**Kick-off: small tethered underwater ROV for inspection**

Our crews inspect water tanks, basins and reservoirs. Today they hire divers or wait for a rented vehicle. I want our own small tethered ROV, which we build and repair ourselves, two a year.

**The work.** Fresh water of 5 to 25 °C, down to 10 m, IP68. It must run ahead at 0.5 m/s with the whole tether out, move sideways and turn on the spot. The pilot needs light and a camera view that swings 25° up and down. It must be able to take an extra instrument that weighs 0.5 kg in water. If power fails it must rise by itself, with no more than 5 N of lift.

**What it connects to.**
- Our surface box: 48 V, 600 W.
- Our tether: 20 m long, 7 mm thick, with two 1.5 mm² cores, a twisted pair and an aramid braid.
- Our scanning sonar head: 56 mm across, 58 mm high, two M4 threads 30 mm apart in its base, 12 V, 5 W.

**Handling.** One person carries it: 15 kg at most, in a case of 750 x 450 x 320 mm inside. Crews will haul it out by the tether, so allow 250 N along the tether, of which 120 N may act sideways. They will also lay it on its back: 100 N on whatever stands highest. No 8 mm rod may reach a propeller blade. A failed drive unit must be changed on the bank without opening anything sealed. The crew must be able to see a leak without opening anything either.

**Money.** Aim for 7,000 euros of parts and outside work per vehicle, without sonar and tether. There is no budget for tooling.

**Shop.** We have a welding bay, a lathe, a mill, a router, saws, a press brake, filament printers and an electronics bench. Suppliers nearby do casting, laser cutting, moulding, powder and resin printing, anodising, painting and circuit boards.

**Design reasoning**

**What 0.5 m/s and a wet rope ask for**

The body is about 0.37 x 0.21 m from the front. With a drag coefficient of 1.2 it resists with 12 N at 0.5 m/s. The tether, 20 m x 7 mm and broadside at worst, adds 21 N. So I need 33 N ahead. At 10 m the water presses with 0.1 MPa. The hardest mechanical load is the haul of 250 N.

**Six thrusters, four of them at 45°**

Two thrusters aft and one across would also move sideways, but the cross thruster wants the middle of the vehicle, where the dry housing belongs. Four corner thrusters at 45° push ahead, sideways and in yaw, and two upright ones dive. The bow pair faces forward and inboard, the stern pair forward and outboard. Each then has a yaw lever of 230 mm; angled the other way it would be 67 mm.

Each corner thruster must give 33 / (4 x 0.707) = 11.7 N. With a pitch of 85 mm that takes 11.7 x 0.085 / 2π = 0.16 N m before blade losses. The motor is rated at 0.25 N m, which by the same sum gives 18.5 N each and 52 N ahead. Guards and side plates take some of that.

**Plastic plates, foam above, steel below**

Two side plates carry everything, tied by a deck and a bottom plate. Aluminium 4 mm thick would weigh 6.8 kg/m² in water, and foam would have to carry it. HDPE 8 mm thick floats, does not corrode and is routed from sheet. It creeps under screw heads, so each M5 head on it bears on a 15 mm washer or a steel trim plate.

About 4.3 litres of rigid foam lie on top. Two stainless bars lie under the bottom plate, with trim plates above it under the same screws. I estimate 35 mm between the centres of buoyancy and gravity, so the vehicle holds itself level without pitch control.

**Hauling by the tether**

A cable gland alone would grip the jacket and let the braid slip. Instead the braid is potted in a bought cone termination, whose shoulder bears on a printed saddle and cap at about 3 MPa. The two close face to face, so the bolts never squeeze the cores.

The sideways 120 N acts 138 mm behind the bottom plate's last angle brackets. That would bend the side plate, so a stern plate ties both sides together 47 mm from the saddle. Even so, I estimate that the haul would bring a plate of 8 mm to 20 MPa, close to HDPE's yield, with 7 mm of movement at the saddle. That is too little margin for 13 kg hanging from it, so the starboard plate is 12 mm thick.

**A motor that is allowed to be wet**

A dry motor needs a shaft seal, which wears and leaks. I flood the motor instead: a potted stator, a magnet ring on an anodised bell, and a 5 mm stainless shaft in two acetal bushes that water lubricates. The drive is direct. The bushes run with 0.08 mm of play, small against the magnets' 0.4 mm gap.

The 76 mm propeller runs in a 78 mm duct that flares at both ends, since it pushes both ways. Ahead thrust presses the bell on the after bush at 18.5 N / 53 mm² = 0.35 MPa. At 3000 rpm that is 0.43 MPa m/s, above the bush's dry rating of 0.29, so it must run wet. Parallel thrusters carry opposite propellers, so their torques cancel.

**Fingers out, thruster off on the bank**

Each end of the duct has a guard of thin, deep rings with gaps of at most 4.7 mm. The motor cable leaves through a slot that is open aft, so the motor goes in and out with its moulded plug on. A printed key fills the slot behind the cable. The bow and lift cables snap sideways into the housing clamps, and a thruster is changed whole, at its wet plug.

**A clear tube, and 44 W to get out of it**

A box with a flat 100 x 300 mm lid would carry 3 kN at 10 m. A tube carries the pressure in its wall. Cast acrylic, 114 mm outside and 7 mm thick, sees about 1 MPa and lets the crew see a leak. Two O-rings seal each end, squeezed 20 %.

Acrylic is a poor heat path, though. At full power the main converter loses 35 W and the speed controllers 9 W. Through still air at 10 W/m²K, the 0.075 m² bore would put them some 60 K above the wall. So they sit on an aluminium cold plate, screwed on paste to the wet rear flange. I estimate 0.6 K/W, or about 51 °C in water of 25 °C. A small fan spreads the boards' heat.

**Camera, lamps and sonar**

Tilting the whole vehicle would fight its own stability, so the camera tilts ±30° behind a dome, on a micro servo. The 16 g camera sits 30 mm from the axis and needs 0.005 N m; the servo is rated at 0.06. The lens clears the dome by 3 mm at full tilt. Two lamps sit on the side plates. The sonar stands on an arm whose foot rests on the side plate's top edge, so most of a load from above goes into the plate and not through the arm's bolts.

**Power and leads**

The tether brings 48 V. Sending 12 V down would need four times the current in the same 1.5 mm² cores. On board, 12 V feeds thrusters, lamps and sonar. Four thrusters at 9.4 A, lamps at 2.5 A and sonar at 0.4 A make 40.5 A. That would ask more than 600 W of the surface box, so the rail is held to 39 A. With lamps and sonar on, each thruster then has 9.0 A, which leaves about 50 N ahead. A second converter makes 5 V for the electronics. Ten keyed wet plugs stand on one ring on the rear plate.

**Two a year, and no moulds**

With no tooling money and two vehicles a year, moulding is out. Ducts, propellers, guards, clamps and thruster brackets are sintered nylon, which needs no supports and allows closed curves; filament printing would leave supports in the ducts. The housing's flanges, rear plate and dome ring are turned from aluminium 6061 and anodised; each flange's spigot and radial O-ring grooves are cut in one chucking. The metal brackets are sawn angle or laser-cut, folded sheet. Stators, magnet rings, converters, connectors, dome and servo are bought.

**Assembly and service**

Thrusters come first, each complete with its bracket. Then the electronics are built on the rear flange, the tube is closed and tested with vacuum, and the housing is hung under the deck. The side plates close the frame. The wet plugs go in before float and sonar.

To reach the electronics, open the vent, take out the three rear lock screws, slacken the clamps and draw the tube forward. Everything stays wired on the rear bracket.

**Check against the brief**

- Size: met, 653 x 394 x 284 mm over gland, bolt heads and sonar, in a case of 750 x 450 x 320 mm.
- Mass: met, about 13 kg estimated against 15 kg.
- 0.5 m/s, sideways, turning: to be tested. 50 N stands against 33 N, but the side plates block about a third of each corner thruster's outboard jet. Ahead that is the bow pair's, which leaves about 25 + 25 x 2/3 = 42 N, before losses in blades and guards and the drag of the tether's floats. Should the measured pull fall short, the plates' slots must grow.
- 10 m, IP68, water of 5 to 25 °C: to be tested.
- 600 W: met. 39 A x 12 V / 0.93 = 503 W, 10 W of electronics and 69 W lost in the tether make 582 W. At 41 A it would be 615 W.
- Camera ±25°: met, with ±30°. Looking up 25°, the float's edge enters the picture about 16° above its centre.
- Extra 0.5 kg: met once a second forward ballast bar goes with each vehicle, 12 mm thick instead of 18; it isn't in the model yet. Taking out all trim plates gives back less than 3 N of the instrument's 4.9 N; the thinner bar gives back 15.1 x 6/18 = 5.0 N, under the same screws. On the forward port trim seat the instrument heels the vehicle by about 5°.
- Rising without power: 1.6 N of lift estimated, where 5 N is the most allowed, to be trimmed in water. The tether sinks by 0.3 N a metre, so it needs a 35 cm³ foam float on each metre.
- Haul of 250 N: to be tested. In the 12 mm starboard plate I estimate 20 x (8/12)² = 9 MPa, and 7 x (8/12)³ = 2 mm of movement at the saddle.
- 100 N on the sonar: to be tested. It puts 0.5 MPa on average on the plate's edge, but the head's centre stands 4 mm inboard of the foot's middle, so it also tips the arm, most of all on the head's rim, and the sonar's own shell is to be confirmed.
- 8 mm rod: met, gaps of 4.7 mm. The smooth tail cone does turn in the open, 20 mm outside the after guard.
- Thruster change without opening a seal: met, but sonar and float come off first to reach the plugs, and for the lift pair I expect a side plate to come off too, since the deck's notch is narrower than the thruster with its foot.
- Visible leak: met by the clear tube.
- Light: two lamps of 15 W, to be judged in the water.
- Sonar head: met, with two M4 screws 30 mm apart and its own 12 V lead.
- 7,000 euros: not costed; quotes for the bought parts and outside work must be had before release. Printed and routed pieces without moulds, one thruster design used six times and stock acrylic tube serve it.

Bush life is open too: 0.43 MPa m/s has to be held against the maker's rating for wet running before release, and needs a long run in water.

design.py (build123d, millimetres) builds the pieces and their assembly, and ends with product, the parts list, where each made piece names the folder of its shop programs. Its other words: bodies: what moves as one, the first standing still; joins: how the copies of a body hold; joints: a tree, each at 0 in the pose drawn; cables: drawn only; order: each copy with the way it comes from, and how far; show: about six seconds of the product at work; yearly: how many are made in a year; spec: the ratings, loads, sizes and flows of such a product; drives: what moves each axis; tools: tool points with their payload; balances: it walks, flies, swims or balances. Part 1 of 4:

FILE: design.py
"""Small tethered observation ROV: two side plates, a top float, six thrusters and a dry housing with a tilting camera.
x is forward, y to port, z up; the origin lies on the floor under the middle of the thruster pattern."""
import math

from build123d import *


# ---------------------------------------------------------------- frame
HALF = 177  # from the centre line to the inner face of a side plate
HEIGHT = 210
PLATE_T = 8  # HDPE sheet
STARBOARD_T = 12  # the starboard plate takes the tether's haul, and grows outboard
STERN_X, STERN_R, STERN_KNEE = -290, 40, 62
KEEL_AFT, KEEL_FORE, KEEL_R = -160, 130, 30
BOW_SLOPE, NOSE_R = 35, 50
SLOT_X, SLOT_Z, SLOT_L, SLOT_W = 118, 150, 155, 46  # with the window below, these pass two thirds of a corner thruster's jet
KEY_SLOT_Z, KEY_SLOT_L, KEY_SLOT_W = 164, 72, 6  # upright slot that keys the lift bracket and the sonar arm
WINDOW_LOW, WINDOW_HIGH, WINDOW_R = 25, 102, 10
WINDOW_SILL, WINDOW_HEAD = (-135, 110), (-225, 205)
M3_CLEAR, M4_CLEAR, M5_CLEAR = 3.4, 4.5, 5.5
M5_INSERT_HOLE = 6.4  # for the usual heat-set insert, 7.1 over its knurl
INSERT_ROOM = 2  # holes for heat-set inserts are this much deeper than the insert
WASHER_D, WASHER_BORE, WASHER_T = 15, 5.3, 1  # ISO 7093, wherever an M5 head bears on HDPE: 10 MPa at 1.5 N m
LEAD_IN = 0.4
TIE_W, TIE_T, TIE_HEAD = 4.8, 1.3, (8, 5.6, 7.9)  # three black cable ties round the starboard plate
TIE_X, BOW_TIES, BOW_TIE_SPAN = 160, (64, 90), 38.6  # one under the forward slot, two along the bow's slope from the keel

FLOAT_L, FLOAT_T, FLOAT_EDGE_R, FLOAT_TIP_R, FLOAT_GAP = 480, 35, 4, 6, 0.5
NOTCH_Y, NOTCH_R = 137, 55
SCALLOP_X, SCALLOP_Y, SCALLOP_R = 225, 135, 58
FLOAT_Z = HEIGHT - FLOAT_T
FLOAT_SCREWS = [(x, b * y) for x, y in ((140, 100), (-153, 112)) for b in (1, -1)]
FLOAT_INSERT_D, FLOAT_INSERT_L, FLOAT_INSERT_HOLE = 11.8, 16, 12
ANGLE_POCKET, POCKET_R = (52, 26, 22), 7  # room for the deck's angles under the float
HEAD_POCKET_D, HEAD_POCKET_H = 18, 5

DECK_L, DECK_R = 330, 6
DECK_Z = FLOAT_Z - PLATE_T
DECK_WINDOW = (110, 70, 15)
BOTTOM_AFT, BOTTOM_FORE, BOTTOM_Z, BOTTOM_T = -145, 100, 23, 10
GRILLE_SLOTS, GRILLE_PITCH, GRILLE_W, GRILLE_L, GRILLE_R = 5, 17, 15, 84, 3.5  # passes the jets of the lift thrusters, 88 % open
HAND_HOLES, HAND_HOLE_D = [(x, b * 128) for x in (-92, 70) for b in (1, -1)], 40
DRIVER_HOLE_D = 12  # under the screws of the housing's after clamp
STERN_PLATE_X, STERN_PLATE_L, STERN_PLATE_Z = -206, 44, BOTTOM_Z + BOTTOM_T  # ties the side plates to the bottom plate where the tether pulls
LEG_Y, LEG_W, LEG_LAP = 58, 36, 20  # its two legs lap on the bottom plate

ANGLE_LEG, ANGLE_T, ANGLE_L, ANGLE_HOLE, ANGLE_PITCH = 20, 3, 40, 12, 26
DECK_ANGLE_X, BOTTOM_ANGLE_X, STERN_ANGLE_X = (110, -110), (75, -115), (STERN_PLATE_X,)
# The vehicle displaces 13.4 litres. As ballasted it has 1.6 N of lift and lies level, with the centre of buoyancy 35 above the centre of gravity.
# Two bars lie across under the bottom plate. Their screws go in from above, at each end through one to three trim plates (0.4 N each in water).
BALLAST_L, BALLAST_Y = 210, 16  # to port, against the sonar and the tether clamp
BALLAST_X, BALLAST_W, BALLAST_T = (70, -72), (60, 50), (18, 4)  # of the forward and the after bar
TRIM_W, TRIM_T, BALLAST_PITCH, SEAT_PITCH, TRIM_STACKS = 30, 3, 36, 168, (3, 2, 1, 1)
SEATS = [(x, BALLAST_Y + b * SEAT_PITCH / 2) for x in BALLAST_X for b in (1, -1)]

TETHER_D, TETHER_X, TETHER_Z = 7, -282, 78
TETHER_LEG, TETHER_FOOT, TETHER_T, TETHER_BEND, TETHER_W, TETHER_OUT = 40, 64, 3, 4, 30, 24  # the bracket
TETHER_MOUTH, ANCHOR_X = 8, 54  # the slot by which the made-up tether drops in, and the bracket's own two bolts
# The tether's aramid braid is potted in a cone socket. Its shoulder bears on saddle and cap, 2.7 MPa at 250 N; they close face to face, and nothing presses on the cores.
GRIP_X, GRIP_L, GRIP_PITCH, GRIP_CAP = 29, 24, 18, 9
TERMINATION, TERMINATION_NECK, TERMINATION_COLLAR = (15, 20), 9, (13, 3)
GLAND_HOLE, GLAND_L = 16.2, 50  # M16 x 1.5 gland
TETHER_Y = TETHER_OUT - HALF

# ---------------------------------------------------------------- thruster: z along the shaft toward the nose, the foot at +x
CORNER_X, CORNER_Y, CORNER_Z, VECTOR = 210, 115, 125, 45  # level with the middle of the frontal area, so that it runs level
LIFT_Y, LIFT_Z = 120, 120
NOZZLE_HALF, NOZZLE_R, NOZZLE_END_R = 24, 48.5, 47
THROAT_R, THROAT_HALF, MOUTH_R, MOUTH_SEAT_R, MOUTH_DEPTH = 39, 14, 42, 43.5, 2
HUB_D, HUB_AFT, HUB_WALL, HUB_HOLE = 41, 7, 3, 13
REGISTER_D, REGISTER_H, PRINT_PLAY = 37, 1.5, 0.3  # the cones centre on this step
STRUT_T, CABLE_STRUT_T, CABLE_Z, MOTOR_CABLE_D, CABLE_MOUTH = 4, 10, 12.5, 6, 5.2
CABLE_SLOT, KEY_V = MOTOR_CABLE_D + 2 * PRINT_PLAY, 1.5  # the motor's cable slides in through the duct wall, and a key in V grooves fills the slot behind it
KEY_END = CABLE_Z - CABLE_SLOT / 2
FOOT_X, FOOT_W, FOOT_PITCH = 50, 28, 19  # the usual thruster foot, four M3 on a 19 mm square
GUARD_SCREW_R, GUARD_BOSS_D, GUARD_PILOT = 46.5, 8, 2.3
GUARD_T, GUARD_LIP, GUARD_FLARE_R = 5.5, 1.5, 44.5  # the guard's rim carries on the nozzle's flare
GUARD_RINGS, GUARD_GAP, GUARD_BAR, GUARD_SPOKES, GUARD_SPOKE = 3, 4.7, (6, 1.2), 8, (6.6, 2)  # deep, thin and round-edged: 78 % open
NOSE_L, TAIL_L, CONE_FLOOR, CONE_ROOM, HEAD_BORE = 34, 27, 4.5, 8, 6.2
FLUSH_D = 4  # water ways in the nose cone
MOTOR_SCREW_R = 11.5
BASE_D, BASE_T, TUBE_D, TUBE_L = 30, 5, 12, 28
PRESS, BOND, BUSH_PRESS = 0.02, 0.04, 0.05  # the shaft's interference, the play of the bonded seats, the bush's oversize
BASE_Z = NOZZLE_HALF - HUB_WALL  # front face of the motor base
# Pressing closes the acetal bush's bore by 0.06, and soaking by 0.01: it runs with 0.08 of play.
BUSH_D, BUSH_L, BUSH_FLANGE, BUSH_T, BUSH_PLAY = 7, 5, 11, 1, 0.15  # flanged bush 5 x 7 x 5 in an H7 seat
SHAFT_D, SHAFT_L, END_FLOAT = 5, 50, 0.1
COLLAR_D, COLLAR_L, COLLAR_PLAY = 11, 7, 0.05
STATOR_D, STATOR_L, STACK_L, END_TURNS, STATOR_SLOTS = 29, 27, 14, 2, 9
RING_D, RING_BORE, RING_L, MAGNETS, AIR_GAP = 36, 34, 22, 12, 0.4
YOKE_BORE = 32  # the ring is thicker behind the magnets, where it carries their flux
BELL_Z, BELL_T, BELL_SPIGOT, BELL_BOSS_D = -20, 3, 3, 10
TUBE_END = BASE_Z - BASE_T - TUBE_L
STACK_Z = BASE_Z - BASE_T - STATOR_L + END_TURNS  # after end of the stator's iron, and of the magnets
BELL_L = TUBE_END - BUSH_T - END_FLOAT - BELL_Z
PROP_D, PROP_PITCH, BLADES, BLADE_Z = 76, 85, 3, 15
BLADE_ROWS = [(15, 22, 4.4), (23, 25, 3.6), (31, 30, 2.8), (39, 34, 2.2)]  # radius, chord, thickness
PROP_HUB_L = HUB_AFT - 1 - BELL_Z

BRACKET_W, BRACKET_LIP, BRACKET_FLOOR = 34, 1, 4
CORNER_BOLT_X, CORNER_BOLT_PITCH, CORNER_BRACKET_H = 247, 40, 54
LIFT_BOLT_UP, LIFT_TOP, KEY_BOLT_PITCH, TONGUE_H = 40, 56, 20, 4  # heights from the thruster's middle

# ---------------------------------------------------------------- sonar and lamps
SONAR_D, SONAR_H, SONAR_SEAM = 56, 58, 37
SONAR_X, SONAR_Z = 42, 226  # it stands over the starboard plate's inner face, and nothing of it or its arm lies within 42 of the lift thruster's axis
SONAR_PLUG_Z, SONAR_PLUG_L, SONAR_PLUG_WAY, ELBOW_IN, ELBOW_L = 9, 27, 205, 5, 14
SONAR_BOLT_Z, SONAR_SCREW_PITCH, SHELF_T, SHELF_D, ARM_W, ARM_T, ARM_LOW = 197, 30, 6, 42, 32, 12, 186
ARM_KNEE, ARM_FOOT_L, ARM_KEY_Z, ARM_KEY_L, SONAR_HEAD_ROOM = 32, 26, 193, 12, 8.5
LEAD_D = 4
LAMP_D, LAMP_L, LAMP_X, LAMP_Y, LAMP_Z, LENS_D, LENS_T = 32, 50, 155, 148, 50, 24, 3
LAMP_CLAMP_W, LAMP_CLAMP_WALL, LAMP_SLIT, LAMP_LUG = 16, 4, 2, 5
LAMP_BOLT_Z, LAMP_BOLT_PITCH, LAMP_FOOT = 38, 20, (34, 12, 16)
LAMP_SCREW_OUT = LAMP_D / 2 + LAMP_CLAMP_WALL + 5

# ---------------------------------------------------------------- housing
AXIS_Z, HULL_AFT, HULL_L, HULL_D, HULL_BORE = 101, -165, 300, 114, 100
SEAL_D, SEAL_L, SEAL_LEAD = 102, 29, 2  # each end is bored for the O-rings, clear of the cast bore's 98.6 to 101.4
ENTRY_D, ENTRY_L = 103.2, 9.5  # and wider at first, so that they pass the screw holes unsqueezed
FLANGE_T, FLANGE_L, FLANGE_BORE, SPIGOT_PLAY = 8, 36, 80, 0.2
GROOVES, GROOVE_W, GROOVE_D, RADIAL_CORD = (20, 27), 4, 97.2, 3  # O-ring 97 x 3, squeezed 20 %
FACE_RING_D, FACE_CORD, FACE_GROOVE_W, FACE_GROOVE_H = 88, 2, 2.8, 1.5  # O-ring 88 x 2, squeezed 25 %
CAP_SCREW_R, CAP_ANGLES = 53.5, (0, 60, 120, 180, 235, 305)  # uneven, so that the rear plate fits one way only
PRY_ANGLES, PRY_R, PRY_D, PRY_DEPTH = (30, 210), 58, 12, 2  # notches in which a screwdriver levers the tube off its O-rings
LOCK_Z, LOCK_ANGLES, LOCK_THREAD, LOCK_DRILL = 14, (30, 150, 270), 6, 7.5  # radial screws through the tube
SHOULDER_D, SHOULDER_L, SHOULDER_THREAD, SHOULDER_HEAD = 4, 6, 5, (7, 3)  # they seat on the flange, and their heads stand clear of the acrylic
BRIDGE_T, WAY_R, WAY_CORNER = 10, 39, 4.5  # the rear flange's inner wall, with a cable way above and below the cold plate
REAR_T, REAR_PILOT, PORT_D, PORT_R, PORT_MID = 6, 2, 10.2, 31.5, 10.5  # M10 x 1 bulkhead fittings
# All ten wet plugs stand on one ring, and the vent and the depth sensor in its middle end below their sleeves. So a finger inside the ring and a thumb
# outside turn any sleeve, and a slotted 13 mm tube spanner (18 across) goes over its hexagon with the neighbours in place. Five turns lock it.
FITTING_STUD, FITTING_HEAD, SOCKET_TOP, PLUG_L = 14, 6, 15, 36  # the wet connectors, from the plate's face
SLEEVE_D, SLEEVE_LOW, SLEEVE_L, SLEEVE_FLATS, SLEEVE_HEX_L = 15, 10, 18, 13, 8
STAY_T, STAY_BEND, STAY_W, STAY_L, STAY_R, STAY_BORE_R, STAY_DROP = 3, 4, 76, 41, 59, 44, 7  # the rear bracket
STAY_BOLT_X, STAY_BOLT_Y, CLINCH_HOLE = 29, 26, 6.4  # from the rear plate's outer face
DOME_R, DOME_T, DOME_RIM_D, DOME_RIM_T, DOME_RING_T, DOME_RING_BORE, RIM_PLAY = 38, 4, 98, 5, 9, 86, 0.4
CLAMP_X, CLAMP_W, CLAMP_HALF, CLAMP_WALL, CLAMP_GAP, CLAMP_EAR = (110, -112), 20, 79, 7.5, 2, 13
CLAMP_SCREW_Y, CLAMP_HANG_Y, CABLE_WAY, CABLE_WAY_D = 71.5, 40, (62, 45), 20
LINER_T, LINER_W, LINER_ARC, LINER_SQUEEZE = 2, 18, 170, 0.3
CLAMP_R = HULL_D / 2 + LINER_T - LINER_SQUEEZE
REAR_FACE = HULL_AFT - FLANGE_T
FRONT_FACE = HULL_AFT + HULL_L + FLANGE_T
PORT_FACE = REAR_FACE - REAR_T
STAY_TOP = DECK_Z - AXIS_Z

# ---------------------------------------------------------------- electronics: heights from the housing's axis
TRAY_FORE, TRAY_HALF, TRAY_T, TRAY_LAP = 96, 48, 4, 14
# At full power the converter loses 35 W and the speed controllers 9 W. The cold plate leads that through 1300 mm2 of paste into the wet rear flange, at 0.6 K/W in all,
# and the fan carries the 16 W of boards and leads to the tube's wall. In water of 25 C the plate stays at 51 C and the air at 42 C, or 49 C should the fan stop.
COLD_AFT, COLD_L, COLD_W, COLD_T = REAR_FACE + FLANGE_L, 80, 92, 15  # its underside is flush with the tray's
COLD_SCREW_Y, COLD_DOWEL_Y, LAP_SCREW_Y = (11, 33), 19.5, (15, 41)
M3_THREAD, M3_DRILL, M4_THREAD, M4_DRILL = 6.5, 8.5, 12, 14  # blind holes in the cold plate
DOWEL_D, DOWEL_L, DOWEL_SEAT, DOWEL_PLAY, DOWEL_DRILL = 4, 12, 7, 0.05, 3.8
COLD_FORE, COLD_TOP = COLD_AFT + COLD_L, COLD_T - TRAY_T / 2
COLD_MID, TRAY_AFT = COLD_TOP - COLD_T / 2, COLD_FORE - TRAY_LAP
THERMISTOR_AT, LUG_D, LUG_T, LUG_L, LUG_BARREL = (-87, -35), 7, 0.8, 14, 3.6  # beside the converter
FAN_X, FAN_Z, FAN_MOUNT, FAN_FOOT_T, FAN_SCREW_Y = -11, 18, (8, 31, 8), 3, 5  # its outlet face; it blows between computer and sensor board
FAN_S, FAN_T, FAN_PITCH, FAN_HOLE, FAN_BORE, FAN_HUB, FAN_BLADES, FAN_STRUT = 30, 10, 24, 3.2, 27.6, 16, 7, (3.4, 1.8)
TRAY_WAYS = [(-39, 0, 34, 27, 4), (-52, 29.5, 8, 21, 3), (-52, -29.5, 8, 21, 3), (75, -36, 10, 10, 4)]  # x, y, length, width, radius
BRICK_X, BRICK, BRICK_HOLES, FEED_Y = -100, (58, 61, 13), (48.3, 50.8), -15  # half-brick converter
BUCK_AT, BUCK, BUCK_PITCH, BUCK_EAR = (-25, 30), (28, 24, 12), 35, 3
MODEM_AT, MODEM, MODEM_HOLES = (-25, -30), (40, 28), (34, 22)
ESC_X, ESC, ESC_Y, ESC_SCREW_Y, ESC_CLAMP = -90, (32, 12, 7.5), (-38.5, -26, -6.5, 6.5, 26, 38.5), 16.2, (37, 93, 12.5)
BOARD_T, BOARD_R, BOARD_HOLE, LOW_POST, HIGH_POST, POST_STUD = 1.6, 3, 2.7, 6, 12, 5
COMPUTER, SENSOR_BOARD = (85, 56), (65, 56)
COMPUTER_HOLES = [(3.5 + a * 58, b * 49 / 2) for a in (0, 1) for b in (1, -1)]  # Raspberry Pi pattern, M2.5 on 58 x 49
HEADER_AT, HEADER = (32.5, 24.5), (51, 5, 2.5)  # 2 x 20 at 2.54
POWER_X, POWER_BOARD = -5, (72, 90)
POWER_HOLES = [(x, b * y) for x, y in ((24, 29.2), (66, 39)) for b in (1, -1)]
OUTLET_X, OUTLET_Y = 14, [(k - 2.5) * 14.6 for k in range(6)]
XT30_PINS, XT90_PINS = (5, 1.9), (10.9, 3.8)  # pitch and hole of the XT30PW and XT90PW sockets
INLET_AT, LAMP_PLUGS, POWER_LINK = (50, 0), [(66, 15.5), (66, -15.5)], (66, 28)  # on the power board
SIGNAL_PLUGS = [(5, (k - 2.5) * 7) for k in range(6)]  # on the sensor board
SUPPLY_PLUG, SONAR_PLUG, DEPTH_PLUG = (14, 15), (14, 3), (14, -12)
SERVO_PLUG, SENSOR_LINK, LEAK_PLUG = (61, 14), (61, -2), (61, -16)
FAN_PLUG, THERMISTOR_PLUG = (14, -22.5), (51.5, -24)
PH_H, XH_H, GH_H, XT30, XT30_OUT = 8, 10, 7.3, (26, 10.2, 5.2), 10  # mated connectors
XT90, XT90_PULL = (47, 20.8, 10.2), 12  # it lies on the board: socket, plug and the sheath over its solder cups; the room to unplug it
XT90_BACK, XT90_LUGS = 2.5, 9.4  # from its pins to its back, and to its solder lugs
MR30, FEED_PLUG = (19, 12, 5.2), (20, 10.2, 5.2)  # for a motor's three phases, and the XT30 for the tether's 48 V
LOW_DECK = TRAY_T / 2 + LOW_POST
HIGH_DECK = LOW_DECK + BOARD_T + HIGH_POST
BULKHEAD_T, BULKHEAD_D, BULKHEAD_BORE, MOUNT_FOOT, MOUNT_SCREW_X, MOUNT_SCREW_Y = 5, 98, 90, (16, 44, 6), 88, 15
PIVOT_X, TILT, SERVO_WALL, SERVO_WALL_H = 138, 30, 8, 24
SERVO, SERVO_AXIS, SERVO_DOWN, SERVO_EARS, SERVO_EAR_T, SERVO_PITCH = (22.8, 12.2, 22.7), 6.1, 15.9, 32.3, 2.5, 27.8
SERVO_TOP, SPLINE_D, SPLINE_TOP, HORN_TOP, HORN_T, HORN_L, HORN_W, HORN_HUB = 10.8, 4.8, 13.8, 15, 1.5, 13, 4.4, 7.2
SERVO_MID = SERVO_AXIS - SERVO[0] / 2
CRADLE_X, CRADLE_T, CRADLE_W, CRADLE_POST, CHEEK_T, SMALL_PILOT = 16, 3, 34, 3, 5, 1.7
CAMERA_W, CAMERA_PITCH, LENS_L = 32, 28, 18
CAMERA_X = CRADLE_X + CRADLE_T + CRADLE_POST

UP = (Align.CENTER, Align.CENTER, Align.MIN)
DOWN = (Align.CENTER, Align.CENTER, Align.MAX)
CUT = Mode.SUBTRACT


def polar(r, angle):
    return r * math.cos(math.radians(angle)), r * math.sin(math.radians(angle))


PORTS = [polar(PORT_R, 36 * k) for k in range(10)] + [(0, PORT_MID), (0, -PORT_MID)]
SONAR_PORT, LAMP_PORTS, TETHER_PORT, DEPTH_PORT, VENT_PORT = PORTS[1], PORTS[2:4], PORTS[4], PORTS[10], PORTS[11]
MOTOR_PORTS = [PORTS[k] for k in (0, 5, 8, 7, 9, 6)]  # in the order of THRUSTERS
CAP_HOLES = [polar(CAP_SCREW_R, a) for a in CAP_ANGLES]
STAY_HOLES, PRY_NOTCHES = CAP_HOLES[:4], [polar(PRY_R, a) for a in PRY_ANGLES]
COLD_SCREWS, COLD_DOWELS = ([(b * y, COLD_MID) for y in places for b in (1, -1)] for places in (COLD_SCREW_Y, (COLD_DOWEL_Y,)))


def grid(at, pitch):
    return [(at[0] + a * pitch[0] / 2, at[1] + b * pitch[1] / 2) for a in (1, -1) for b in (1, -1)]


FOOT_HOLES = grid((0, 0), (FOOT_PITCH, FOOT_PITCH))
MOTOR_HOLES = [(0, MOTOR_SCREW_R), (0, -MOTOR_SCREW_R)]
GUARD_HOLES = [(0, GUARD_SCREW_R), (0, -GUARD_SCREW_R)]
CLAMP_HOLES = [(x, b * CLAMP_HANG_Y) for x in CLAMP_X for b in (1, -1)]
HANGER_HOLES = CLAMP_HOLES + [(PORT_FACE + STAY_BOLT_X, b * STAY_BOLT_Y) for b in (1, -1)]
BRICK_SCREWS = grid((BRICK_X, 0), BRICK_HOLES)
BUCK_SCREWS = [(BUCK_AT[0] + a * BUCK_PITCH / 2, BUCK_AT[1]) for a in (1, -1)]
ESC_SCREWS = [(ESC_X, b * ESC_SCREW_Y) for b in (1, -1)]
MOUNT_SCREWS = [(MOUNT_SCREW_X, b * MOUNT_SCREW_Y) for b in (1, -1)]
LAP_SCREWS = [(TRAY_AFT + TRAY_LAP / 2, b * y) for y in LAP_SCREW_Y for b in (1, -1)]
FAN_MOUNT_SCREWS = [(FAN_X + FAN_MOUNT[0] / 2, b * FAN_SCREW_Y) for b in (1, -1)]
FAN_HOLES = grid((0, 0), (FAN_PITCH, FAN_PITCH))
SONAR_HOLES = [(0, b * SONAR_SCREW_PITCH / 2) for b in (1, -1)]
MODEM_POSTS = grid(MODEM_AT, MODEM_HOLES)
POWER_POSTS = [(POWER_X + x, -y) for x, y in POWER_HOLES]
TRAY_M3, TRAY_M25 = LAP_SCREWS + BUCK_SCREWS + FAN_MOUNT_SCREWS + MOUNT_SCREWS, COMPUTER_HOLES + MODEM_POSTS + POWER_POSTS
SERVO_HOLES = [(SERVO_MID + a * SERVO_PITCH / 2, 0) for a in (1, -1)]
CAMERA_HOLES = grid((0, 0), (CAMERA_PITCH, CAMERA_PITCH))
LEG_HOLES = [(BOTTOM_AFT + LEG_LAP / 2, b * LEG_Y) for b in (1, -1)]
BALLAST_HOLES = grid((0, 0), (BALLAST_PITCH, SEAT_PITCH))
BALLAST_SCREWS = [(x + a * BALLAST_PITCH / 2, y) for x, y in SEATS for a in (1, -1)]


def angle_holes(stations):
    return [(x + a * ANGLE_PITCH / 2, b * (HALF - ANGLE_HOLE)) for b in (1, -1) for x in stations for a in (1, -1)]


# bolts through a side plate, as x and z
DECK_BOLTS = [(x, FLOAT_Z + ANGLE_HOLE) for x in DECK_ANGLE_X]
BOTTOM_BOLTS = [(x, BOTTOM_Z - ANGLE_HOLE) for x in BOTTOM_ANGLE_X]
STERN_BOLTS = [(x, STERN_PLATE_Z + PLATE_T + ANGLE_HOLE) for x in STERN_ANGLE_X]
CORNER_BOLTS = [(a * CORNER_BOLT_X, CORNER_Z + c * CORNER_BOLT_PITCH / 2) for a in (1, -1) for c in (1, -1)]
LAMP_BOLTS = [(LAMP_X + a * LAMP_BOLT_PITCH / 2, LAMP_BOLT_Z) for a in (1, -1)]
LIFT_BOLTS, SONAR_BOLTS = ([(a * KEY_BOLT_PITCH / 2, z) for a in (1, -1)] for z in (LIFT_Z + LIFT_BOLT_UP, SONAR_BOLT_Z))
STRAIN_BOLTS, ANCHOR_BOLTS = ([(TETHER_X + x, TETHER_Z + c * GRIP_PITCH / 2) for c in (1, -1)] for x in (GRIP_X, ANCHOR_X))
SIDE_HOLES = DECK_BOLTS + BOTTOM_BOLTS + STERN_BOLTS + CORNER_BOLTS + LAMP_BOLTS + LIFT_BOLTS + SONAR_BOLTS + STRAIN_BOLTS + ANCHOR_BOLTS


def outline(*corners):
    """A polygon of (x, y, corner radius)."""
    with BuildSketch() as sketch:
        Polygon(*[c[:2] for c in corners], align=None)
        for x, y, r in corners:
            if r:
                fillet(sketch.vertices().sort_by_distance((x, y, 0))[0], r)
    return sketch.sketch


def half_section(*points):
    """A section of (radius, z), to revolve about Z."""
    with BuildSketch(Plane.XZ) as sketch:
        Polygon(*points, align=None)
    return sketch.sketch


def sleeve(d, bore, low, high, edge=LEAD_IN):
    """The half section of a ring with its outer edges broken."""
    r = d / 2
    return half_section((bore / 2, low), (r - edge, low), (r, low + edge), (r, high - edge), (r - edge, high), (bore / 2, high))


def hexagon(flats, z=0):
    with BuildSketch(Plane.XY.offset(z)) as sketch:
        RegularPolygon(flats / 2, 6, major_radius=False)
    return sketch.sketch


def tapped(d, thread, drilled, pitch=0.5):
    """A blind tapped hole, down from z = 0."""
    core = (d - pitch) / 2
    with BuildPart() as hole:
        revolve(half_section((0, 0), (0, -drilled - 0.6 * core), (core, -drilled), (core, -thread), (d / 2, -thread), (d / 2, 0)), Axis.Z)
    return hole.part


def radial(angle, z, r):
    """A place at radius r whose z points away from the axis."""
    return Rot(0, 0, angle) * Pos(r, 0, z) * Rot(0, 90, 0)


# ================================================================ frame
def routed_side(thick):
    tip = KEEL_FORE + HEIGHT / math.tan(math.radians(BOW_SLOPE))
    edge = outline((STERN_X, HEIGHT, STERN_R), (STERN_X, STERN_KNEE, STERN_R), (KEEL_AFT, 0, KEEL_R), (KEEL_FORE, 0, KEEL_R), (tip, HEIGHT, NOSE_R))
    window = outline(*[(x, WINDOW_LOW, WINDOW_R) for x in WINDOW_SILL], *[(x, WINDOW_HIGH, WINDOW_R) for x in WINDOW_HEAD[::-1]])
    with BuildPart() as plate:
        extrude(edge, thick)
        extrude(window, thick, mode=CUT)
        with BuildSketch():
            with Locations((SLOT_X, SLOT_Z), (-SLOT_X, SLOT_Z)):
                SlotOverall(SLOT_L, SLOT_W)
            with Locations((0, KEY_SLOT_Z)):
                SlotOverall(KEY_SLOT_L, KEY_SLOT_W, rotation=90)
            with Locations(*SIDE_HOLES):
                Circle(M5_CLEAR / 2)
        extrude(amount=thick, mode=CUT)
    return plate.part


def make_side_plate():
    return routed_side(PLATE_T)


def make_starboard_plate():
    return routed_side(STARBOARD_T)


def make_float():
    """Rigid closed-cell polyurethane foam, sealed and painted."""
    with BuildPart() as slab:
        with BuildSketch() as plan:
            Rectangle(FLOAT_L, 2 * (HALF - FLOAT_GAP))
            with Locations((0, NOTCH_Y), (0, -NOTCH_Y)):
                Circle(NOTCH_R, mode=CUT)
            with GridLocations(2 * SCALLOP_X, 2 * SCALLOP_Y, 2, 2):
                Circle(SCALLOP_R, mode=CUT)
            fillet(plan.vertices(), FLOAT_TIP_R)
        extrude(amount=FLOAT_T)
        fillet(slab.faces().sort_by(Axis.Z)[-1].edges(), FLOAT_EDGE_R)
        with BuildSketch():
            with Locations(*[(x, b * HALF) for x in DECK_ANGLE_X for b in (1, -1)]):
                RectangleRounded(ANGLE_POCKET[0], 2 * ANGLE_POCKET[1], POCKET_R)
        extrude(amount=ANGLE_POCKET[2], mode=CUT)
        with Locations(*HANGER_HOLES):
            Cylinder(HEAD_POCKET_D / 2, HEAD_POCKET_H, align=UP, mode=CUT)
        with Locations(*FLOAT_SCREWS):
            Cylinder(FLOAT_INSERT_HOLE / 2, FLOAT_INSERT_L, align=UP, mode=CUT)
    return slab.part


def make_deck():
    with BuildPart() as deck:
        with BuildSketch() as plan:
            Rectangle(DECK_L, 2 * HALF)
            with Locations((0, NOTCH_Y), (0, -NOTCH_Y)):
                Circle(NOTCH_R, mode=CUT)
            fillet(plan.vertices(), DECK_R)
            RectangleRounded(*DECK_WINDOW, mode=CUT)
            with Locations(*angle_holes(DECK_ANGLE_X), *HANGER_HOLES, *FLOAT_SCREWS):
                Circle(M5_CLEAR / 2, mode=CUT)
        extrude(amount=PLATE_T)
    return deck.part


def make_bottom_plate():
    with BuildPart() as plate:
        with BuildSketch():
            with Locations(((BOTTOM_AFT + BOTTOM_FORE) / 2, 0)):
                RectangleRounded(BOTTOM_FORE - BOTTOM_AFT, 2 * HALF, DECK_R)
            with GridLocations(GRILLE_PITCH, 2 * LIFT_Y, GRILLE_SLOTS, 2):
                RectangleRounded(GRILLE_W, GRILLE_L, GRILLE_R, mode=CUT)
            with Locations(*HAND_HOLES):
                Circle(HAND_HOLE_D / 2, mode=CUT)
            with Locations(*[(CLAMP_X[1], b * CLAMP_SCREW_Y) for b in (1, -1)]):
                Circle(DRIVER_HOLE_D / 2, mode=CUT)
            with Locations(*angle_holes(BOTTOM_ANGLE_X), *BALLAST_SCREWS, *LEG_HOLES):
                Circle(M5_CLEAR / 2, mode=CUT)
        extrude(amount=BOTTOM_T)
    return plate.part


def make_stern_plate():
    with BuildPart() as plate:
        with BuildSketch() as plan:
            with Locations((STERN_PLATE_X, 0)):
                Rectangle(STERN_PLATE_L, 2 * HALF)
            with Locations((STERN_PLATE_X, LEG_Y), (STERN_PLATE_X, -LEG_Y)):
                Rectangle(BOTTOM_AFT + LEG_LAP - STERN_PLATE_X, LEG_W, align=(Align.MIN, Align.CENTER))
            fillet(plan.vertices(), DECK_R)
            with Locations(*angle_holes(STERN_ANGLE_X), *LEG_HOLES):
                Circle(M5_CLEAR / 2, mode=CUT)
        extrude(amount=PLATE_T)
    return plate.part


def angle_section(leg, wall):
    with BuildSketch(Plane.YZ) as sketch:
        Polygon((0, 0), (leg, 0), (leg, wall), (wall, wall), (wall, leg), (0, leg), align=None)
    return sketch.sketch


def make_angle_bracket():
    with BuildPart() as angle:
        extrude(angle_section(ANGLE_LEG, ANGLE_T), ANGLE_L / 2, both=True)
        with Locations((ANGLE_PITCH / 2, ANGLE_HOLE), (-ANGLE_PITCH / 2, ANGLE_HOLE)):
            Hole(M5_CLEAR / 2)
        with Locations(Plane.XZ * Pos(0, ANGLE_HOLE)):
            Hole(M5_CLEAR / 2)
    return angle.part


def gland_way():
    """The gland's hole and the slot that leads to it, about the tether's axis."""
    with BuildSketch() as way:
        Circle(GLAND_HOLE / 2)
        Rectangle(TETHER_MOUTH, TETHER_LEG, align=(Align.CENTER, Align.MIN))
    return way.sketch


def make_tether_bracket():
    """y = 0 lies on the side plate, z = 0 carries the gland."""
    with BuildPart() as angle:
        with BuildSketch(Plane.YZ) as side:
            Polygon((0, 0), (TETHER_LEG, 0), (TETHER_LEG, TETHER_T), (TETHER_T, TETHER_T), (TETHER_T, TETHER_FOOT), (0, TETHER_FOOT), align=None)
            fillet(side.vertices().sort_by_distance((TETHER_T, TETHER_T, 0))[0], TETHER_BEND)
            fillet(side.vertices().sort_by_distance((0, 0, 0))[0], TETHER_BEND + TETHER_T)
        extrude(amount=TETHER_W / 2, both=True)
        extrude(Pos(0, TETHER_OUT) * gland_way(), TETHER_T, mode=CUT)
        with Locations(*[Plane.XZ * Pos(c * GRIP_PITCH / 2, z) for z in (GRIP_X, ANCHOR_X) for c in (1, -1)]):
            Hole(M5_CLEAR / 2)
    return angle.part


def tether_jaw(height):
    """Half of the seat for the termination's neck, which lies along x; the halves meet at z = 0."""
    r, end, e = (TERMINATION_NECK + PRINT_PLAY) / 2, GRIP_L / 2, LEAD_IN
    with BuildPart() as jaw:
        with BuildSketch():
            RectangleRounded(GRIP_L, TETHER_W, 3)
            with GridLocations(0, GRIP_PITCH, 1, 2):
                Circle(M5_CLEAR / 2, mode=CUT)
        extrude(amount=height)
        with BuildSketch():
            Polygon((-end, 0), (end, 0), (end, r + e), (end - e, r), (e - end, r), (-end, r + e), align=None)
        revolve(axis=Axis.X, mode=CUT)
    return jaw.part


def make_tether_saddle():
    return tether_jaw(TETHER_OUT - TETHER_T)


def make_tether_cap():
    return tether_jaw(GRIP_CAP)


def weight(width, thick):
    with BuildPart() as bar:
        Box(width, BALLAST_L, thick, align=DOWN)
        with Locations(*BALLAST_HOLES):
            Hole(5 / 2)
    return bar.part


def make_ballast_bar():
    return weight(BALLAST_W[0], BALLAST_T[0])


def make_after_ballast_bar():
    return weight(BALLAST_W[1], BALLAST_T[1])


def make_trim_plate():
    with BuildPart() as plate:
        Box(BALLAST_W[0], TRIM_W, TRIM_T, align=UP)
        with GridLocations(BALLAST_PITCH, 0, 2, 1):
            Hole(M5_CLEAR / 2)
    return plate.part


def make_cable_tie(span):
    """Drawn tight round a strip of the side plate that is span wide; its head lies inboard."""
    with BuildPart() as tie:
        with BuildSketch():
            RectangleRounded(span + 2 * TIE_T, STARBOARD_T + 2 * TIE_T, TIE_T)
            Rectangle(span, STARBOARD_T, mode=CUT)
        extrude(amount=TIE_W / 2, both=True)
        with Locations((0, STARBOARD_T / 2)):
            Box(*TIE_HEAD, align=(Align.CENTER, Align.MIN, Align.CENTER))
    return tie.part


# ================================================================ thruster
def duct_outside():
    with BuildSketch(Plane.XZ) as sketch:
        with BuildLine():
            ThreePointArc((NOZZLE_END_R, -NOZZLE_HALF), (NOZZLE_R, 0), (NOZZLE_END_R, NOZZLE_HALF))
            Polyline((NOZZLE_END_R, NOZZLE_HALF), (0, NOZZLE_HALF), (0, -NOZZLE_HALF), (NOZZLE_END_R, -NOZZLE_HALF))
        make_face()
    return sketch.sketch


def duct_inside():
    """The throat flares alike at both ends, since the thruster pushes both ways."""
    mouth = NOZZLE_HALF - MOUTH_DEPTH
    flare = ((3 * THROAT_R + MOUTH_R) / 4, (THROAT_HALF + mouth) / 2)
    with BuildSketch(Plane.XZ) as sketch:
        with BuildLine():
            Polyline((0, 0), (0, NOZZLE_HALF), (MOUTH_SEAT_R, NOZZLE_HALF), (MOUTH_SEAT_R, mouth), (MOUTH_R, mouth))
            ThreePointArc((MOUTH_R, mouth), flare, (THROAT_R, THROAT_HALF))
            Polyline((THROAT_R, THROAT_HALF), (THROAT_R, 0), (0, 0))
        make_face()
        mirror(about=Plane.XZ)
    return sketch.sketch


def key_section(width):
    """Across the slot in the duct wall, at the nozzle's after end, with a V on each flank."""
    half, ridge = width / 2, (MOUTH_SEAT_R + NOZZLE_END_R) / 2
    flank = [(2 - THROAT_R, half), (KEY_V - ridge, half), (-ridge, half + KEY_V), (-ridge - KEY_V, half), (-FOOT_X, half)]
    with BuildSketch(Plane.XY.offset(-NOZZLE_HALF)) as sketch:
        Polygon(*flank, *[(x, -y) for x, y in flank[::-1]], align=None)
    return sketch.sketch


def make_nozzle():
    mouth = NOZZLE_HALF - MOUTH_DEPTH
    with BuildPart() as nozzle:
        revolve(duct_outside(), Axis.Z)
        with Locations(*GUARD_HOLES):
            Cylinder(GUARD_BOSS_D / 2, 2 * NOZZLE_HALF)
        with BuildSketch(Plane.YZ.offset(FOOT_X)):
            RectangleRounded(FOOT_W, FOOT_W, 3)
        extrude(amount=THROAT_R - FOOT_X)
        revolve(duct_inside(), Axis.Z, mode=CUT)
        strut_h = mouth - 0.5 - HUB_AFT - 0.5
        for angle, thick in ((0, STRUT_T), (90, STRUT_T), (180, CABLE_STRUT_T), (270, STRUT_T)):
            with BuildSketch(Plane.YZ.rotated((0, 0, angle))):
                with Locations((0, HUB_AFT + 0.5 + strut_h / 2)):
                    SlotOverall(strut_h, thick, rotation=90)
            extrude(amount=MOUTH_R + 1)
        Cylinder(HUB_D / 2, HUB_AFT, align=UP, mode=CUT)
        step = NOZZLE_HALF - REGISTER_H
        revolve(half_section((0, HUB_AFT), (HUB_D / 2, HUB_AFT), (HUB_D / 2, step), (REGISTER_D / 2, step), (REGISTER_D / 2, NOZZLE_HALF - LEAD_IN), (REGISTER_D / 2 - LEAD_IN, NOZZLE_HALF), (0, NOZZLE_HALF)), Axis.Z)
        seat = (BASE_D + PRINT_PLAY) / 2
        revolve(half_section((0, HUB_AFT), (seat + LEAD_IN, HUB_AFT), (seat, HUB_AFT + LEAD_IN), (seat, BASE_Z), (HUB_HOLE / 2, BASE_Z), (HUB_HOLE / 2, NOZZLE_HALF), (0, NOZZLE_HALF)), Axis.Z, mode=CUT)
        with Locations(*[(x, y, BASE_Z) for x, y in MOTOR_HOLES]):
            Cylinder(M3_CLEAR / 2, HUB_WALL, align=UP, mode=CUT)
        with Locations(*GUARD_HOLES):
            Hole(GUARD_PILOT / 2)
        with BuildSketch(Plane.YZ):  # the motor's cable leaves through the thick strut
            with Locations((0, CABLE_Z)):
                Circle(CABLE_SLOT / 2)
        extrude(amount=-FOOT_X, mode=CUT)
        with Locations((0, 0, CABLE_Z)):  # open aft from the hub to the outside, so that the motor slides in with its cable and plug on; the cable snaps into the strut
            Box(FOOT_X, CABLE_MOUTH, CABLE_Z, align=(Align.MAX, Align.CENTER, Align.MAX), mode=CUT)
            Box(HUB_D / 2 + 1, CABLE_SLOT, CABLE_Z, align=(Align.MAX, Align.CENTER, Align.MAX), mode=CUT)
        extrude(key_section(CABLE_SLOT), NOZZLE_HALF + KEY_END, mode=CUT)
        with Locations(*[Plane.YZ.offset(FOOT_X) * Pos(*p) for p in FOOT_HOLES]):
            Cylinder(4 / 2, 6 + INSERT_ROOM, align=DOWN, mode=CUT)
    return nozzle.part


def make_duct_key():
    """Slides in behind the motor's cable and makes the duct whole again; the after guard holds it in."""
    with BuildPart() as duct:
        revolve(duct_outside(), Axis.Z)
        revolve(duct_inside(), Axis.Z, mode=CUT)
    with BuildPart() as key:
        extrude(key_section(CABLE_SLOT - PRINT_PLAY), NOZZLE_HALF + KEY_END - PRINT_PLAY / 2)
        chamfer(key.faces().sort_by(Axis.Z)[-1].edges(), LEAD_IN)
        add(duct.part, mode=Mode.INTERSECT)
    return key.part


def make_guard():
    """Rings and spokes stand edge on to the flow; z = 0 bears on the nozzle."""
    rings = [HUB_D / 2 + GUARD_GAP + GUARD_BAR[1] / 2 + k * (GUARD_GAP + GUARD_BAR[1]) for k in range(GUARD_RINGS)]
    lip, middle = MOUTH_SEAT_R - PRINT_PLAY / 2, (GUARD_T - GUARD_LIP) / 2
    rim = outline((MOUTH_R, -GUARD_LIP, 0), (lip - LEAD_IN, -GUARD_LIP, 0), (lip, LEAD_IN - GUARD_LIP, 0), (lip, 0, 0), (NOZZLE_END_R, 0, 0), (NOZZLE_END_R, GUARD_T, 1), (GUARD_FLARE_R, GUARD_T, 1))
    with BuildPart() as spoke:
        with BuildSketch(Plane.YZ.offset(rings[0])):
            with Locations((0, middle)):
                SlotOverall(*GUARD_SPOKE, rotation=90)
        extrude(amount=GUARD_FLARE_R - rings[0])
        with Locations((MOUTH_R + LEAD_IN, 0, 0)):  # clear of the nozzle's seat
            Box(GUARD_T, GUARD_T, GUARD_LIP, align=(Align.MIN, Align.CENTER, Align.MAX), mode=CUT)
    with BuildPart() as guard:
        with BuildSketch(Plane.XZ):
            add(rim)
            with Locations(*[(r, middle) for r in rings]):
                SlotOverall(*GUARD_BAR, rotation=90)
        revolve(axis=Axis.Z)
        with PolarLocations(0, GUARD_SPOKES, start_angle=180 / GUARD_SPOKES):
            add(spoke.part)
        with Locations(*GUARD_HOLES):
            Cylinder(GUARD_BOSS_D / 2, GUARD_T, align=UP)
            Hole(M3_CLEAR / 2)
    return guard.part


def cone(length):
    r, rim = HUB_D / 2, (REGISTER_D + PRINT_PLAY) / 2
    with BuildPart() as fairing:
        with BuildSketch(Plane.XZ):
            with BuildLine():
                Polyline((0, length), (0, CONE_ROOM), (HUB_HOLE / 2, CONE_ROOM), (HUB_HOLE / 2, 0), (rim, 0), (rim, PRINT_PLAY - REGISTER_H), (r, PRINT_PLAY - REGISTER_H), (r, CONE_FLOOR))
                Bezier((r, CONE_FLOOR), (r, 0.55 * length), (0.3 * r, length), (0, length))
            make_face()
        revolve(axis=Axis.Z)
        with Locations(*[(x, y, length) for x, y in MOTOR_HOLES]):
            CounterBoreHole(M3_CLEAR / 2, HEAD_BORE / 2, length - CONE_FLOOR)
    return fairing.part


def make_nose_cone():
    """Water passes from its tip over the shaft collar and out at both sides, so that the forward bush runs wet."""
    with BuildPart() as nose:
        add(cone(NOSE_L))
        Hole(FLUSH_D / 2)
        with Locations(Plane.YZ * Pos(0, CONE_ROOM / 2)):
            Hole(FLUSH_D / 2)
    return nose.part


def make_tail_cone():
    return cone(TAIL_L)


def propeller(hand):
    """z = 0 is the face that bears on the rotor bell; the blades have one pitch from root to tip."""
    with BuildPart() as blade:
        for r, chord, thick in BLADE_ROWS:
            with BuildSketch(Plane.YZ.offset(r)):
                with Locations((0, BLADE_Z)):
                    Ellipse(chord / 2, thick / 2, rotation=hand * math.degrees(math.atan2(PROP_PITCH, 2 * math.pi * r)))
        loft()
        Cylinder(PROP_D / 2, 2 * PROP_HUB_L, align=UP, rotation=(0, 0, 180), mode=Mode.INTERSECT)
    r, bore, step = HUB_D / 2, (RING_D + PRINT_PLAY) / 2, REGISTER_H - HUB_WALL
    with BuildPart() as prop:
        revolve(half_section((0, -HUB_WALL), (REGISTER_D / 2 - LEAD_IN, -HUB_WALL), (REGISTER_D / 2, LEAD_IN - HUB_WALL), (REGISTER_D / 2, step), (r, step), (r, PROP_HUB_L), (0, PROP_HUB_L)), Axis.Z)
        with PolarLocations(0, BLADES, start_angle=180 / BLADES):
            add(blade.part)
        revolve(half_section((0, 0), (bore, 0), (bore, PROP_HUB_L - LEAD_IN), (bore + LEAD_IN, PROP_HUB_L), (0, PROP_HUB_L)), Axis.Z, mode=CUT)
        with Locations(*MOTOR_HOLES):
            Cylinder(M3_CLEAR / 2, HUB_WALL, align=DOWN, mode=CUT)
    return prop.part


def make_right_propeller():
    return propeller(1)


def make_left_propeller():
    return propeller(-1)


def make_motor_base():
    r, tube, bore, end, e = BASE_D / 2, (TUBE_D - BOND) / 2, BUSH_D / 2, -BASE_T - TUBE_L, LEAD_IN
    with BuildPart() as base:
        revolve(half_section((bore, 0), (r - e, 0), (r, -e), (r, -BASE_T), (tube, -BASE_T), (tube, end + e), (tube - e, end), (bore, end)), Axis.Z)
        chamfer(base.edges().filter_by(GeomType.CIRCLE).sort_by(SortBy.RADIUS)[:2], 0.3)
        with Locations(*MOTOR_HOLES):
            Hole(3 / 2)
    return base.part


def make_rotor_bell():
    r, spigot, boss, bore, top, e = RING_D / 2, (RING_BORE - BOND) / 2, BELL_BOSS_D / 2, (SHAFT_D - PRESS) / 2, BELL_T + BELL_SPIGOT, LEAD_IN
    with BuildPart() as bell:
        revolve(half_section((bore, 0), (r - e, 0), (r, e), (r, BELL_T), (spigot, BELL_T), (spigot, top - e), (spigot - e, top), (boss, top), (boss, BELL_L), (bore + 0.3, BELL_L), (bore, BELL_L - 0.3)), Axis.Z)
        with Locations(*MOTOR_HOLES):
            Hole(3 / 2)
    return bell.part


def make_shaft_collar():
    with BuildPart() as collar:
        revolve(sleeve(COLLAR_D, SHAFT_D + COLLAR_PLAY, 0, COLLAR_L), Axis.Z)
        with Locations(Plane.YZ * Pos(0, COLLAR_L / 2)):
            Cylinder(3 / 2, COLLAR_D, align=UP, mode=CUT)
    return collar.part

def make_stator():
    """Wound and potted in epoxy, with its cable; z = 0 bears on the motor base."""
    with BuildPart() as stator:
        revolve(sleeve(STATOR_D, TUBE_D, -STATOR_L, 0, 1), Axis.Z)
        with Locations((0, 0, END_TURNS - STATOR_L)):
            with PolarLocations(STATOR_D / 2, STATOR_SLOTS):
                Box(1.5, 2, STACK_L, align=UP, mode=CUT)
    return stator.part


def make_magnet_ring():
    inner = STATOR_D / 2 + AIR_GAP
    with BuildPart() as ring:
        with BuildSketch(Plane.XY.offset(STACK_Z - BELL_Z - BELL_T)):
            Circle(RING_BORE / 2)
            Circle(inner, mode=CUT)
            with PolarLocations(YOKE_BORE / 2, MAGNETS):
                Rectangle(6, 1.6, align=(Align.MAX, Align.CENTER), mode=CUT)
        extrude(amount=STACK_L)
        revolve(sleeve(RING_D, RING_BORE, 0, RING_L, 0.3), Axis.Z)
        chamfer(ring.faces().sort_by(Axis.Z)[0].inner_wires()[0].edges(), LEAD_IN)
    return ring.part


def make_bush():
    bore, r = (SHAFT_D + BUSH_PLAY) / 2, (BUSH_D + BUSH_PRESS) / 2
    with BuildPart() as bush:
        revolve(half_section((bore, BUSH_T - BUSH_L), (r - 0.3, BUSH_T - BUSH_L), (r, BUSH_T - BUSH_L + 0.5), (r, 0), (BUSH_FLANGE / 2, 0), (BUSH_FLANGE / 2, BUSH_T), (bore + 0.3, BUSH_T), (bore, BUSH_T - 0.3)), Axis.Z)
    return bush.part


def make_pin(d, length):
    with BuildPart() as pin:
        revolve(sleeve(d, 0, 0, length, d / 10), Axis.Z)
    return pin.part


def make_shaft():
    return make_pin(SHAFT_D, SHAFT_L)


def foot_seat(face, reach):
    """What a thruster's foot and its four screws take out of a bracket; face is the foot's, z toward the bracket."""
    with BuildPart() as seat:
        with BuildSketch(face):
            RectangleRounded(FOOT_W + PRINT_PLAY, FOOT_W + PRINT_PLAY, 3)
        extrude(amount=-2 * BRACKET_LIP)
        with Locations(*[face * Pos(*p) for p in FOOT_HOLES]):
            Cylinder(M3_CLEAR / 2, BRACKET_FLOOR, align=UP)
            with Locations((0, 0, BRACKET_FLOOR)):
                Cylinder(HEAD_BORE / 2, reach, align=UP)
    return seat.part


def make_corner_bracket():
    """y = 0 lies on the side plate, x points to the vehicle's end."""
    out = Vector(math.sin(math.radians(VECTOR)), -math.cos(math.radians(VECTOR)))
    along = Vector(-out.Y, out.X)
    foot = Vector(CORNER_X - CORNER_BOLT_X, HALF - CORNER_Y) + out * FOOT_X
    near, far = (foot - out * BRACKET_LIP + along * a * BRACKET_W / 2 for a in (-1, 1))
    back = far + out * 8
    plan = outline((near.X, 0, 0), (back.X, 0, 0), (back.X, back.Y, 3), (far.X, far.Y, 1), (near.X, near.Y, 1))
    with BuildPart() as bracket:
        extrude(plan, CORNER_BRACKET_H / 2, both=True)
        add(foot_seat(Plane(foot, x_dir=along, z_dir=out), 40), mode=CUT)
        with Locations(*[Plane.XZ * Pos(0, c * CORNER_BOLT_PITCH / 2) for c in (1, -1)]):
            Cylinder(M5_INSERT_HOLE / 2, 8 + INSERT_ROOM, align=DOWN, mode=CUT)
    return bracket.part


def make_lift_bracket():
    """z = 0 lies on the side plate, y is up; the tongue keys it in the plate's upright slot."""
    foot = LIFT_Y + FOOT_X - HALF
    with BuildPart() as bracket:
        with BuildSketch():
            with Locations((0, -BRACKET_W / 2)):
                RectangleRounded(BRACKET_W, LIFT_TOP + BRACKET_W / 2, 4, align=(Align.CENTER, Align.MIN))
            with Locations(*[(x, z - LIFT_Z) for x, z in LIFT_BOLTS]):
                Circle(M5_INSERT_HOLE / 2, mode=CUT)
        extrude(amount=foot - BRACKET_LIP)
        with BuildSketch():
            with Locations((0, LIFT_BOLT_UP - 8)):
                SlotOverall(LIFT_BOLT_UP, KEY_SLOT_W - PRINT_PLAY, rotation=90)
        extrude(amount=TONGUE_H)
        chamfer(bracket.faces().sort_by(Axis.Z)[-1].edges(), LEAD_IN)
        add(foot_seat(Plane.XY.offset(foot), 10), mode=CUT)
    return bracket.part


# ================================================================ sonar, lamps, tether
def make_sonar_arm():
    """y = 0 lies on the side plate's inner face. It rises out of the notch close to the plate, reaches forward over the float, and stands on the plate's edge."""
    shelf, over_float, half, tip = SONAR_Z - SHELF_T, HEIGHT + FLOAT_GAP, ARM_W / 2, SONAR_X + ARM_FOOT_L / 2
    web = outline((-half, ARM_LOW, 4), (half, ARM_LOW, 4), (ARM_KNEE, HEIGHT - 4, 4), (ARM_KNEE, over_float, 0), (tip, over_float, 0), (tip, SONAR_Z, 0), (half, SONAR_Z, 10), (-half, HEIGHT - 4, 5))
    with BuildPart() as arm:
        extrude(Plane.XZ * web, ARM_T, dir=(0, 1, 0))
        with Locations((SONAR_X, 0, shelf)):
            Cylinder(SHELF_D / 2, SHELF_T, align=UP)
            Box(ARM_FOOT_L, PLATE_T, shelf - HEIGHT, align=(Align.CENTER, Align.MAX, Align.MAX))
        with BuildSketch(Plane.XZ):
            with Locations((0, ARM_KEY_Z)):
                SlotOverall(ARM_KEY_L, KEY_SLOT_W - PRINT_PLAY, rotation=90)
        extrude(amount=TONGUE_H)
        chamfer(arm.faces().filter_by(Axis.Y).sort_by_distance((0, -TONGUE_H, ARM_KEY_Z))[0].edges(), LEAD_IN)
        with Locations(*[Plane.XZ * Pos(*p) for p in SONAR_BOLTS]):
            Cylinder(M5_INSERT_HOLE / 2, 8 + INSERT_ROOM, align=DOWN, mode=CUT)
        with Locations(*[(SONAR_X + x, y, shelf) for x, y in SONAR_HOLES]):
            Cylinder(M4_CLEAR / 2, SHELF_T, align=UP, mode=CUT)
            Cylinder(SONAR_HEAD_ROOM / 2, shelf - HEIGHT, align=DOWN, mode=CUT)
    return arm.part


def make_sonar_head():
    r = SONAR_D / 2
    with BuildPart() as head:
        Cylinder(r, SONAR_H, align=UP)
        fillet(head.edges().sort_by(Axis.Z)[-1], 12)
        chamfer(head.edges().sort_by(Axis.Z)[0], 3)
        revolve(half_section((r - 0.6, SONAR_SEAM), (r, SONAR_SEAM), (r, SONAR_SEAM + 1), (r - 0.6, SONAR_SEAM + 1)), Axis.Z, mode=CUT)
        with Locations(radial(SONAR_PLUG_WAY, SONAR_PLUG_Z, r - 3)):
            Cylinder(5, 5, align=UP, mode=CUT)
        with Locations(*SONAR_HOLES):
            Cylinder(4 / 2, 9, align=UP, mode=CUT)
    return head.part


def make_sonar_plug():
    """Right-angle wet plug: z out of the head, the lead leaves at -x."""
    with BuildPart() as plug:
        revolve(sleeve(10, 0, -3, SONAR_PLUG_L, 1), Axis.Z)
        with Locations(Plane.YZ * Pos(0, SONAR_PLUG_L - ELBOW_IN)):
            Cylinder(3.5, ELBOW_L, align=DOWN)
    return plug.part


def make_lamp_clamp():
    """A slit collar about X; y points to the side plate."""
    r, wall = LAMP_D / 2 + LAMP_CLAMP_WALL, HALF - LAMP_Y
    with BuildPart() as clamp:
        with BuildSketch(Plane.YZ):
            Circle(r)
            with Locations((-LAMP_SCREW_OUT + 2, 0)):
                RectangleRounded(16, 2 * LAMP_LUG + LAMP_SLIT, 2)
            with Locations((wall - 9, LAMP_BOLT_Z - LAMP_Z + 5)):
                Rectangle(18, LAMP_FOOT[2] + 10)
        extrude(amount=LAMP_CLAMP_W / 2, both=True)
        with BuildSketch(Plane.XZ.offset(-wall)):
            with Locations((0, LAMP_BOLT_Z - LAMP_Z)):
                RectangleRounded(LAMP_FOOT[0], LAMP_FOOT[2], 5)
        extrude(amount=LAMP_FOOT[1])
        with BuildSketch(Plane.YZ):
            Circle(LAMP_D / 2)
            Rectangle(2 * LAMP_SCREW_OUT, LAMP_SLIT, align=(Align.MAX, Align.CENTER))
        extrude(amount=LAMP_FOOT[0], both=True, mode=CUT)
        with Locations((0, -LAMP_SCREW_OUT)):
            Hole(M4_CLEAR / 2)
        with Locations(*[Plane.XZ.offset(-wall) * Pos(a * LAMP_BOLT_PITCH / 2, LAMP_BOLT_Z - LAMP_Z) for a in (1, -1)]):
            Cylinder(M5_INSERT_HOLE / 2, 8 + INSERT_ROOM, align=UP, mode=CUT)
    return clamp.part


def make_lamp_body():
    r, end = LAMP_D / 2, LAMP_L / 2
    with BuildPart() as lamp:
        revolve(half_section((0, -end), (4, -end), (5, 6 - end), (r - 2, 6 - end), (r, 8 - end), (r, end - 1), (r - 1, end), (LENS_D / 2, end), (LENS_D / 2, end - LENS_T), (0, end - LENS_T)), Axis.Z)
    return lamp.part


def make_lamp_window():
    with BuildPart() as window:
        Cylinder(LENS_D / 2, LENS_T, align=DOWN)
    return window.part


def make_tether_termination():
    """The cable maker pots the splayed braid in its cone, and the cores run on through; z = 0 is the shoulder that takes the pull."""
    (d, length), (collar, thick), neck = TERMINATION, TERMINATION_COLLAR, GRIP_L + PRINT_PLAY
    with BuildPart() as socket:
        revolve(sleeve(d, 0, 0, length), Axis.Z)
        Cylinder(TERMINATION_NECK / 2, neck, align=DOWN)
        revolve(sleeve(collar, 0, -neck - thick, -neck), Axis.Z)
        Hole(TETHER_D / 2 + 0.1)
    return socket.part


def make_tether_gland():
    bore = TETHER_D / 2 + 0.1
    ribs = [p for z in range(25, GLAND_L - 2, 4) for r in [7.8 - z / 20] for p in ((r, z), (bore + 1, z), (bore + 1, z + 1.5), (r, z + 1.5))]  # the bend protection
    with BuildPart() as gland:
        revolve(half_section((0, -9), (7.3, -9), (8, -8.3), (8, 10), (9, 10), (9, 19), (6.6, 23), *ribs, (5, GLAND_L), (0, GLAND_L)), Axis.Z)
        extrude(hexagon(19), 5)
        extrude(hexagon(19, 6.5), 8.5)
        Hole(bore)
    return gland.part


# ================================================================ housing
def make_hull_tube():
    r, entry, seal, e = HULL_D / 2, ENTRY_D / 2, SEAL_D / 2, 0.5
    end = [(HULL_BORE / 2, SEAL_L + e), (seal, SEAL_L), (seal, ENTRY_L + SEAL_LEAD), (entry, ENTRY_L), (entry, e), (entry + e, 0), (r - e, 0), (r, e)]
    with BuildPart() as tube:
        revolve(half_section(*end, *[(x, HULL_L - z) for x, z in end[::-1]]), Axis.Z)
        with Locations(*[radial(a, z, 0) for a in LOCK_ANGLES for z in (LOCK_Z - FLANGE_T, HULL_L - LOCK_Z + FLANGE_T)]):
            Cylinder(M4_CLEAR / 2, HULL_D, align=UP, mode=CUT)
    return tube.part


def seal_flange(wall):
    """With a wall across its inner end, or bored through."""
    r, spigot, bore, root, e = HULL_D / 2, (SEAL_D - SPIGOT_PLAY) / 2, FLANGE_BORE / 2, GROOVE_D / 2, 0.5
    neck, step = (ENTRY_D - SPIGOT_PLAY) / 2, FLANGE_T + ENTRY_L - e
    grooves = [p for z in GROOVES for p in ((spigot, z), (root, z), (root, z + GROOVE_W), (spigot, z + GROOVE_W))]
    inner_end = [(0, FLANGE_L), (0, FLANGE_L - wall), (bore, FLANGE_L - wall)] if wall else [(bore + e, FLANGE_L), (bore, FLANGE_L - e)]
    with BuildPart() as flange:
        revolve(half_section((bore + e, 0), (r - e, 0), (r, e), (r, FLANGE_T), (neck, FLANGE_T), (neck, step), (spigot, step + neck - spigot), *grooves, (spigot, FLANGE_L - 2), (spigot - 0.8, FLANGE_L), *inner_end, (bore, e)), Axis.Z)
        with BuildSketch():
            Circle(FACE_RING_D / 2 + FACE_GROOVE_W)
            Circle(FACE_RING_D / 2, mode=CUT)
        extrude(amount=FACE_GROOVE_H, mode=CUT)
        with Locations(*CAP_HOLES):
            Hole(3 / 2)
        with Locations(*[(x, y, FLANGE_T) for x, y in PRY_NOTCHES]):
            Cylinder(PRY_D / 2, PRY_DEPTH, align=DOWN, mode=CUT)
        with Locations(*[radial(a, LOCK_Z, neck) for a in LOCK_ANGLES]):
            add(tapped(3, LOCK_THREAD, LOCK_DRILL), mode=CUT)
    return flange.part


def make_seal_flange():
    return seal_flange(0)
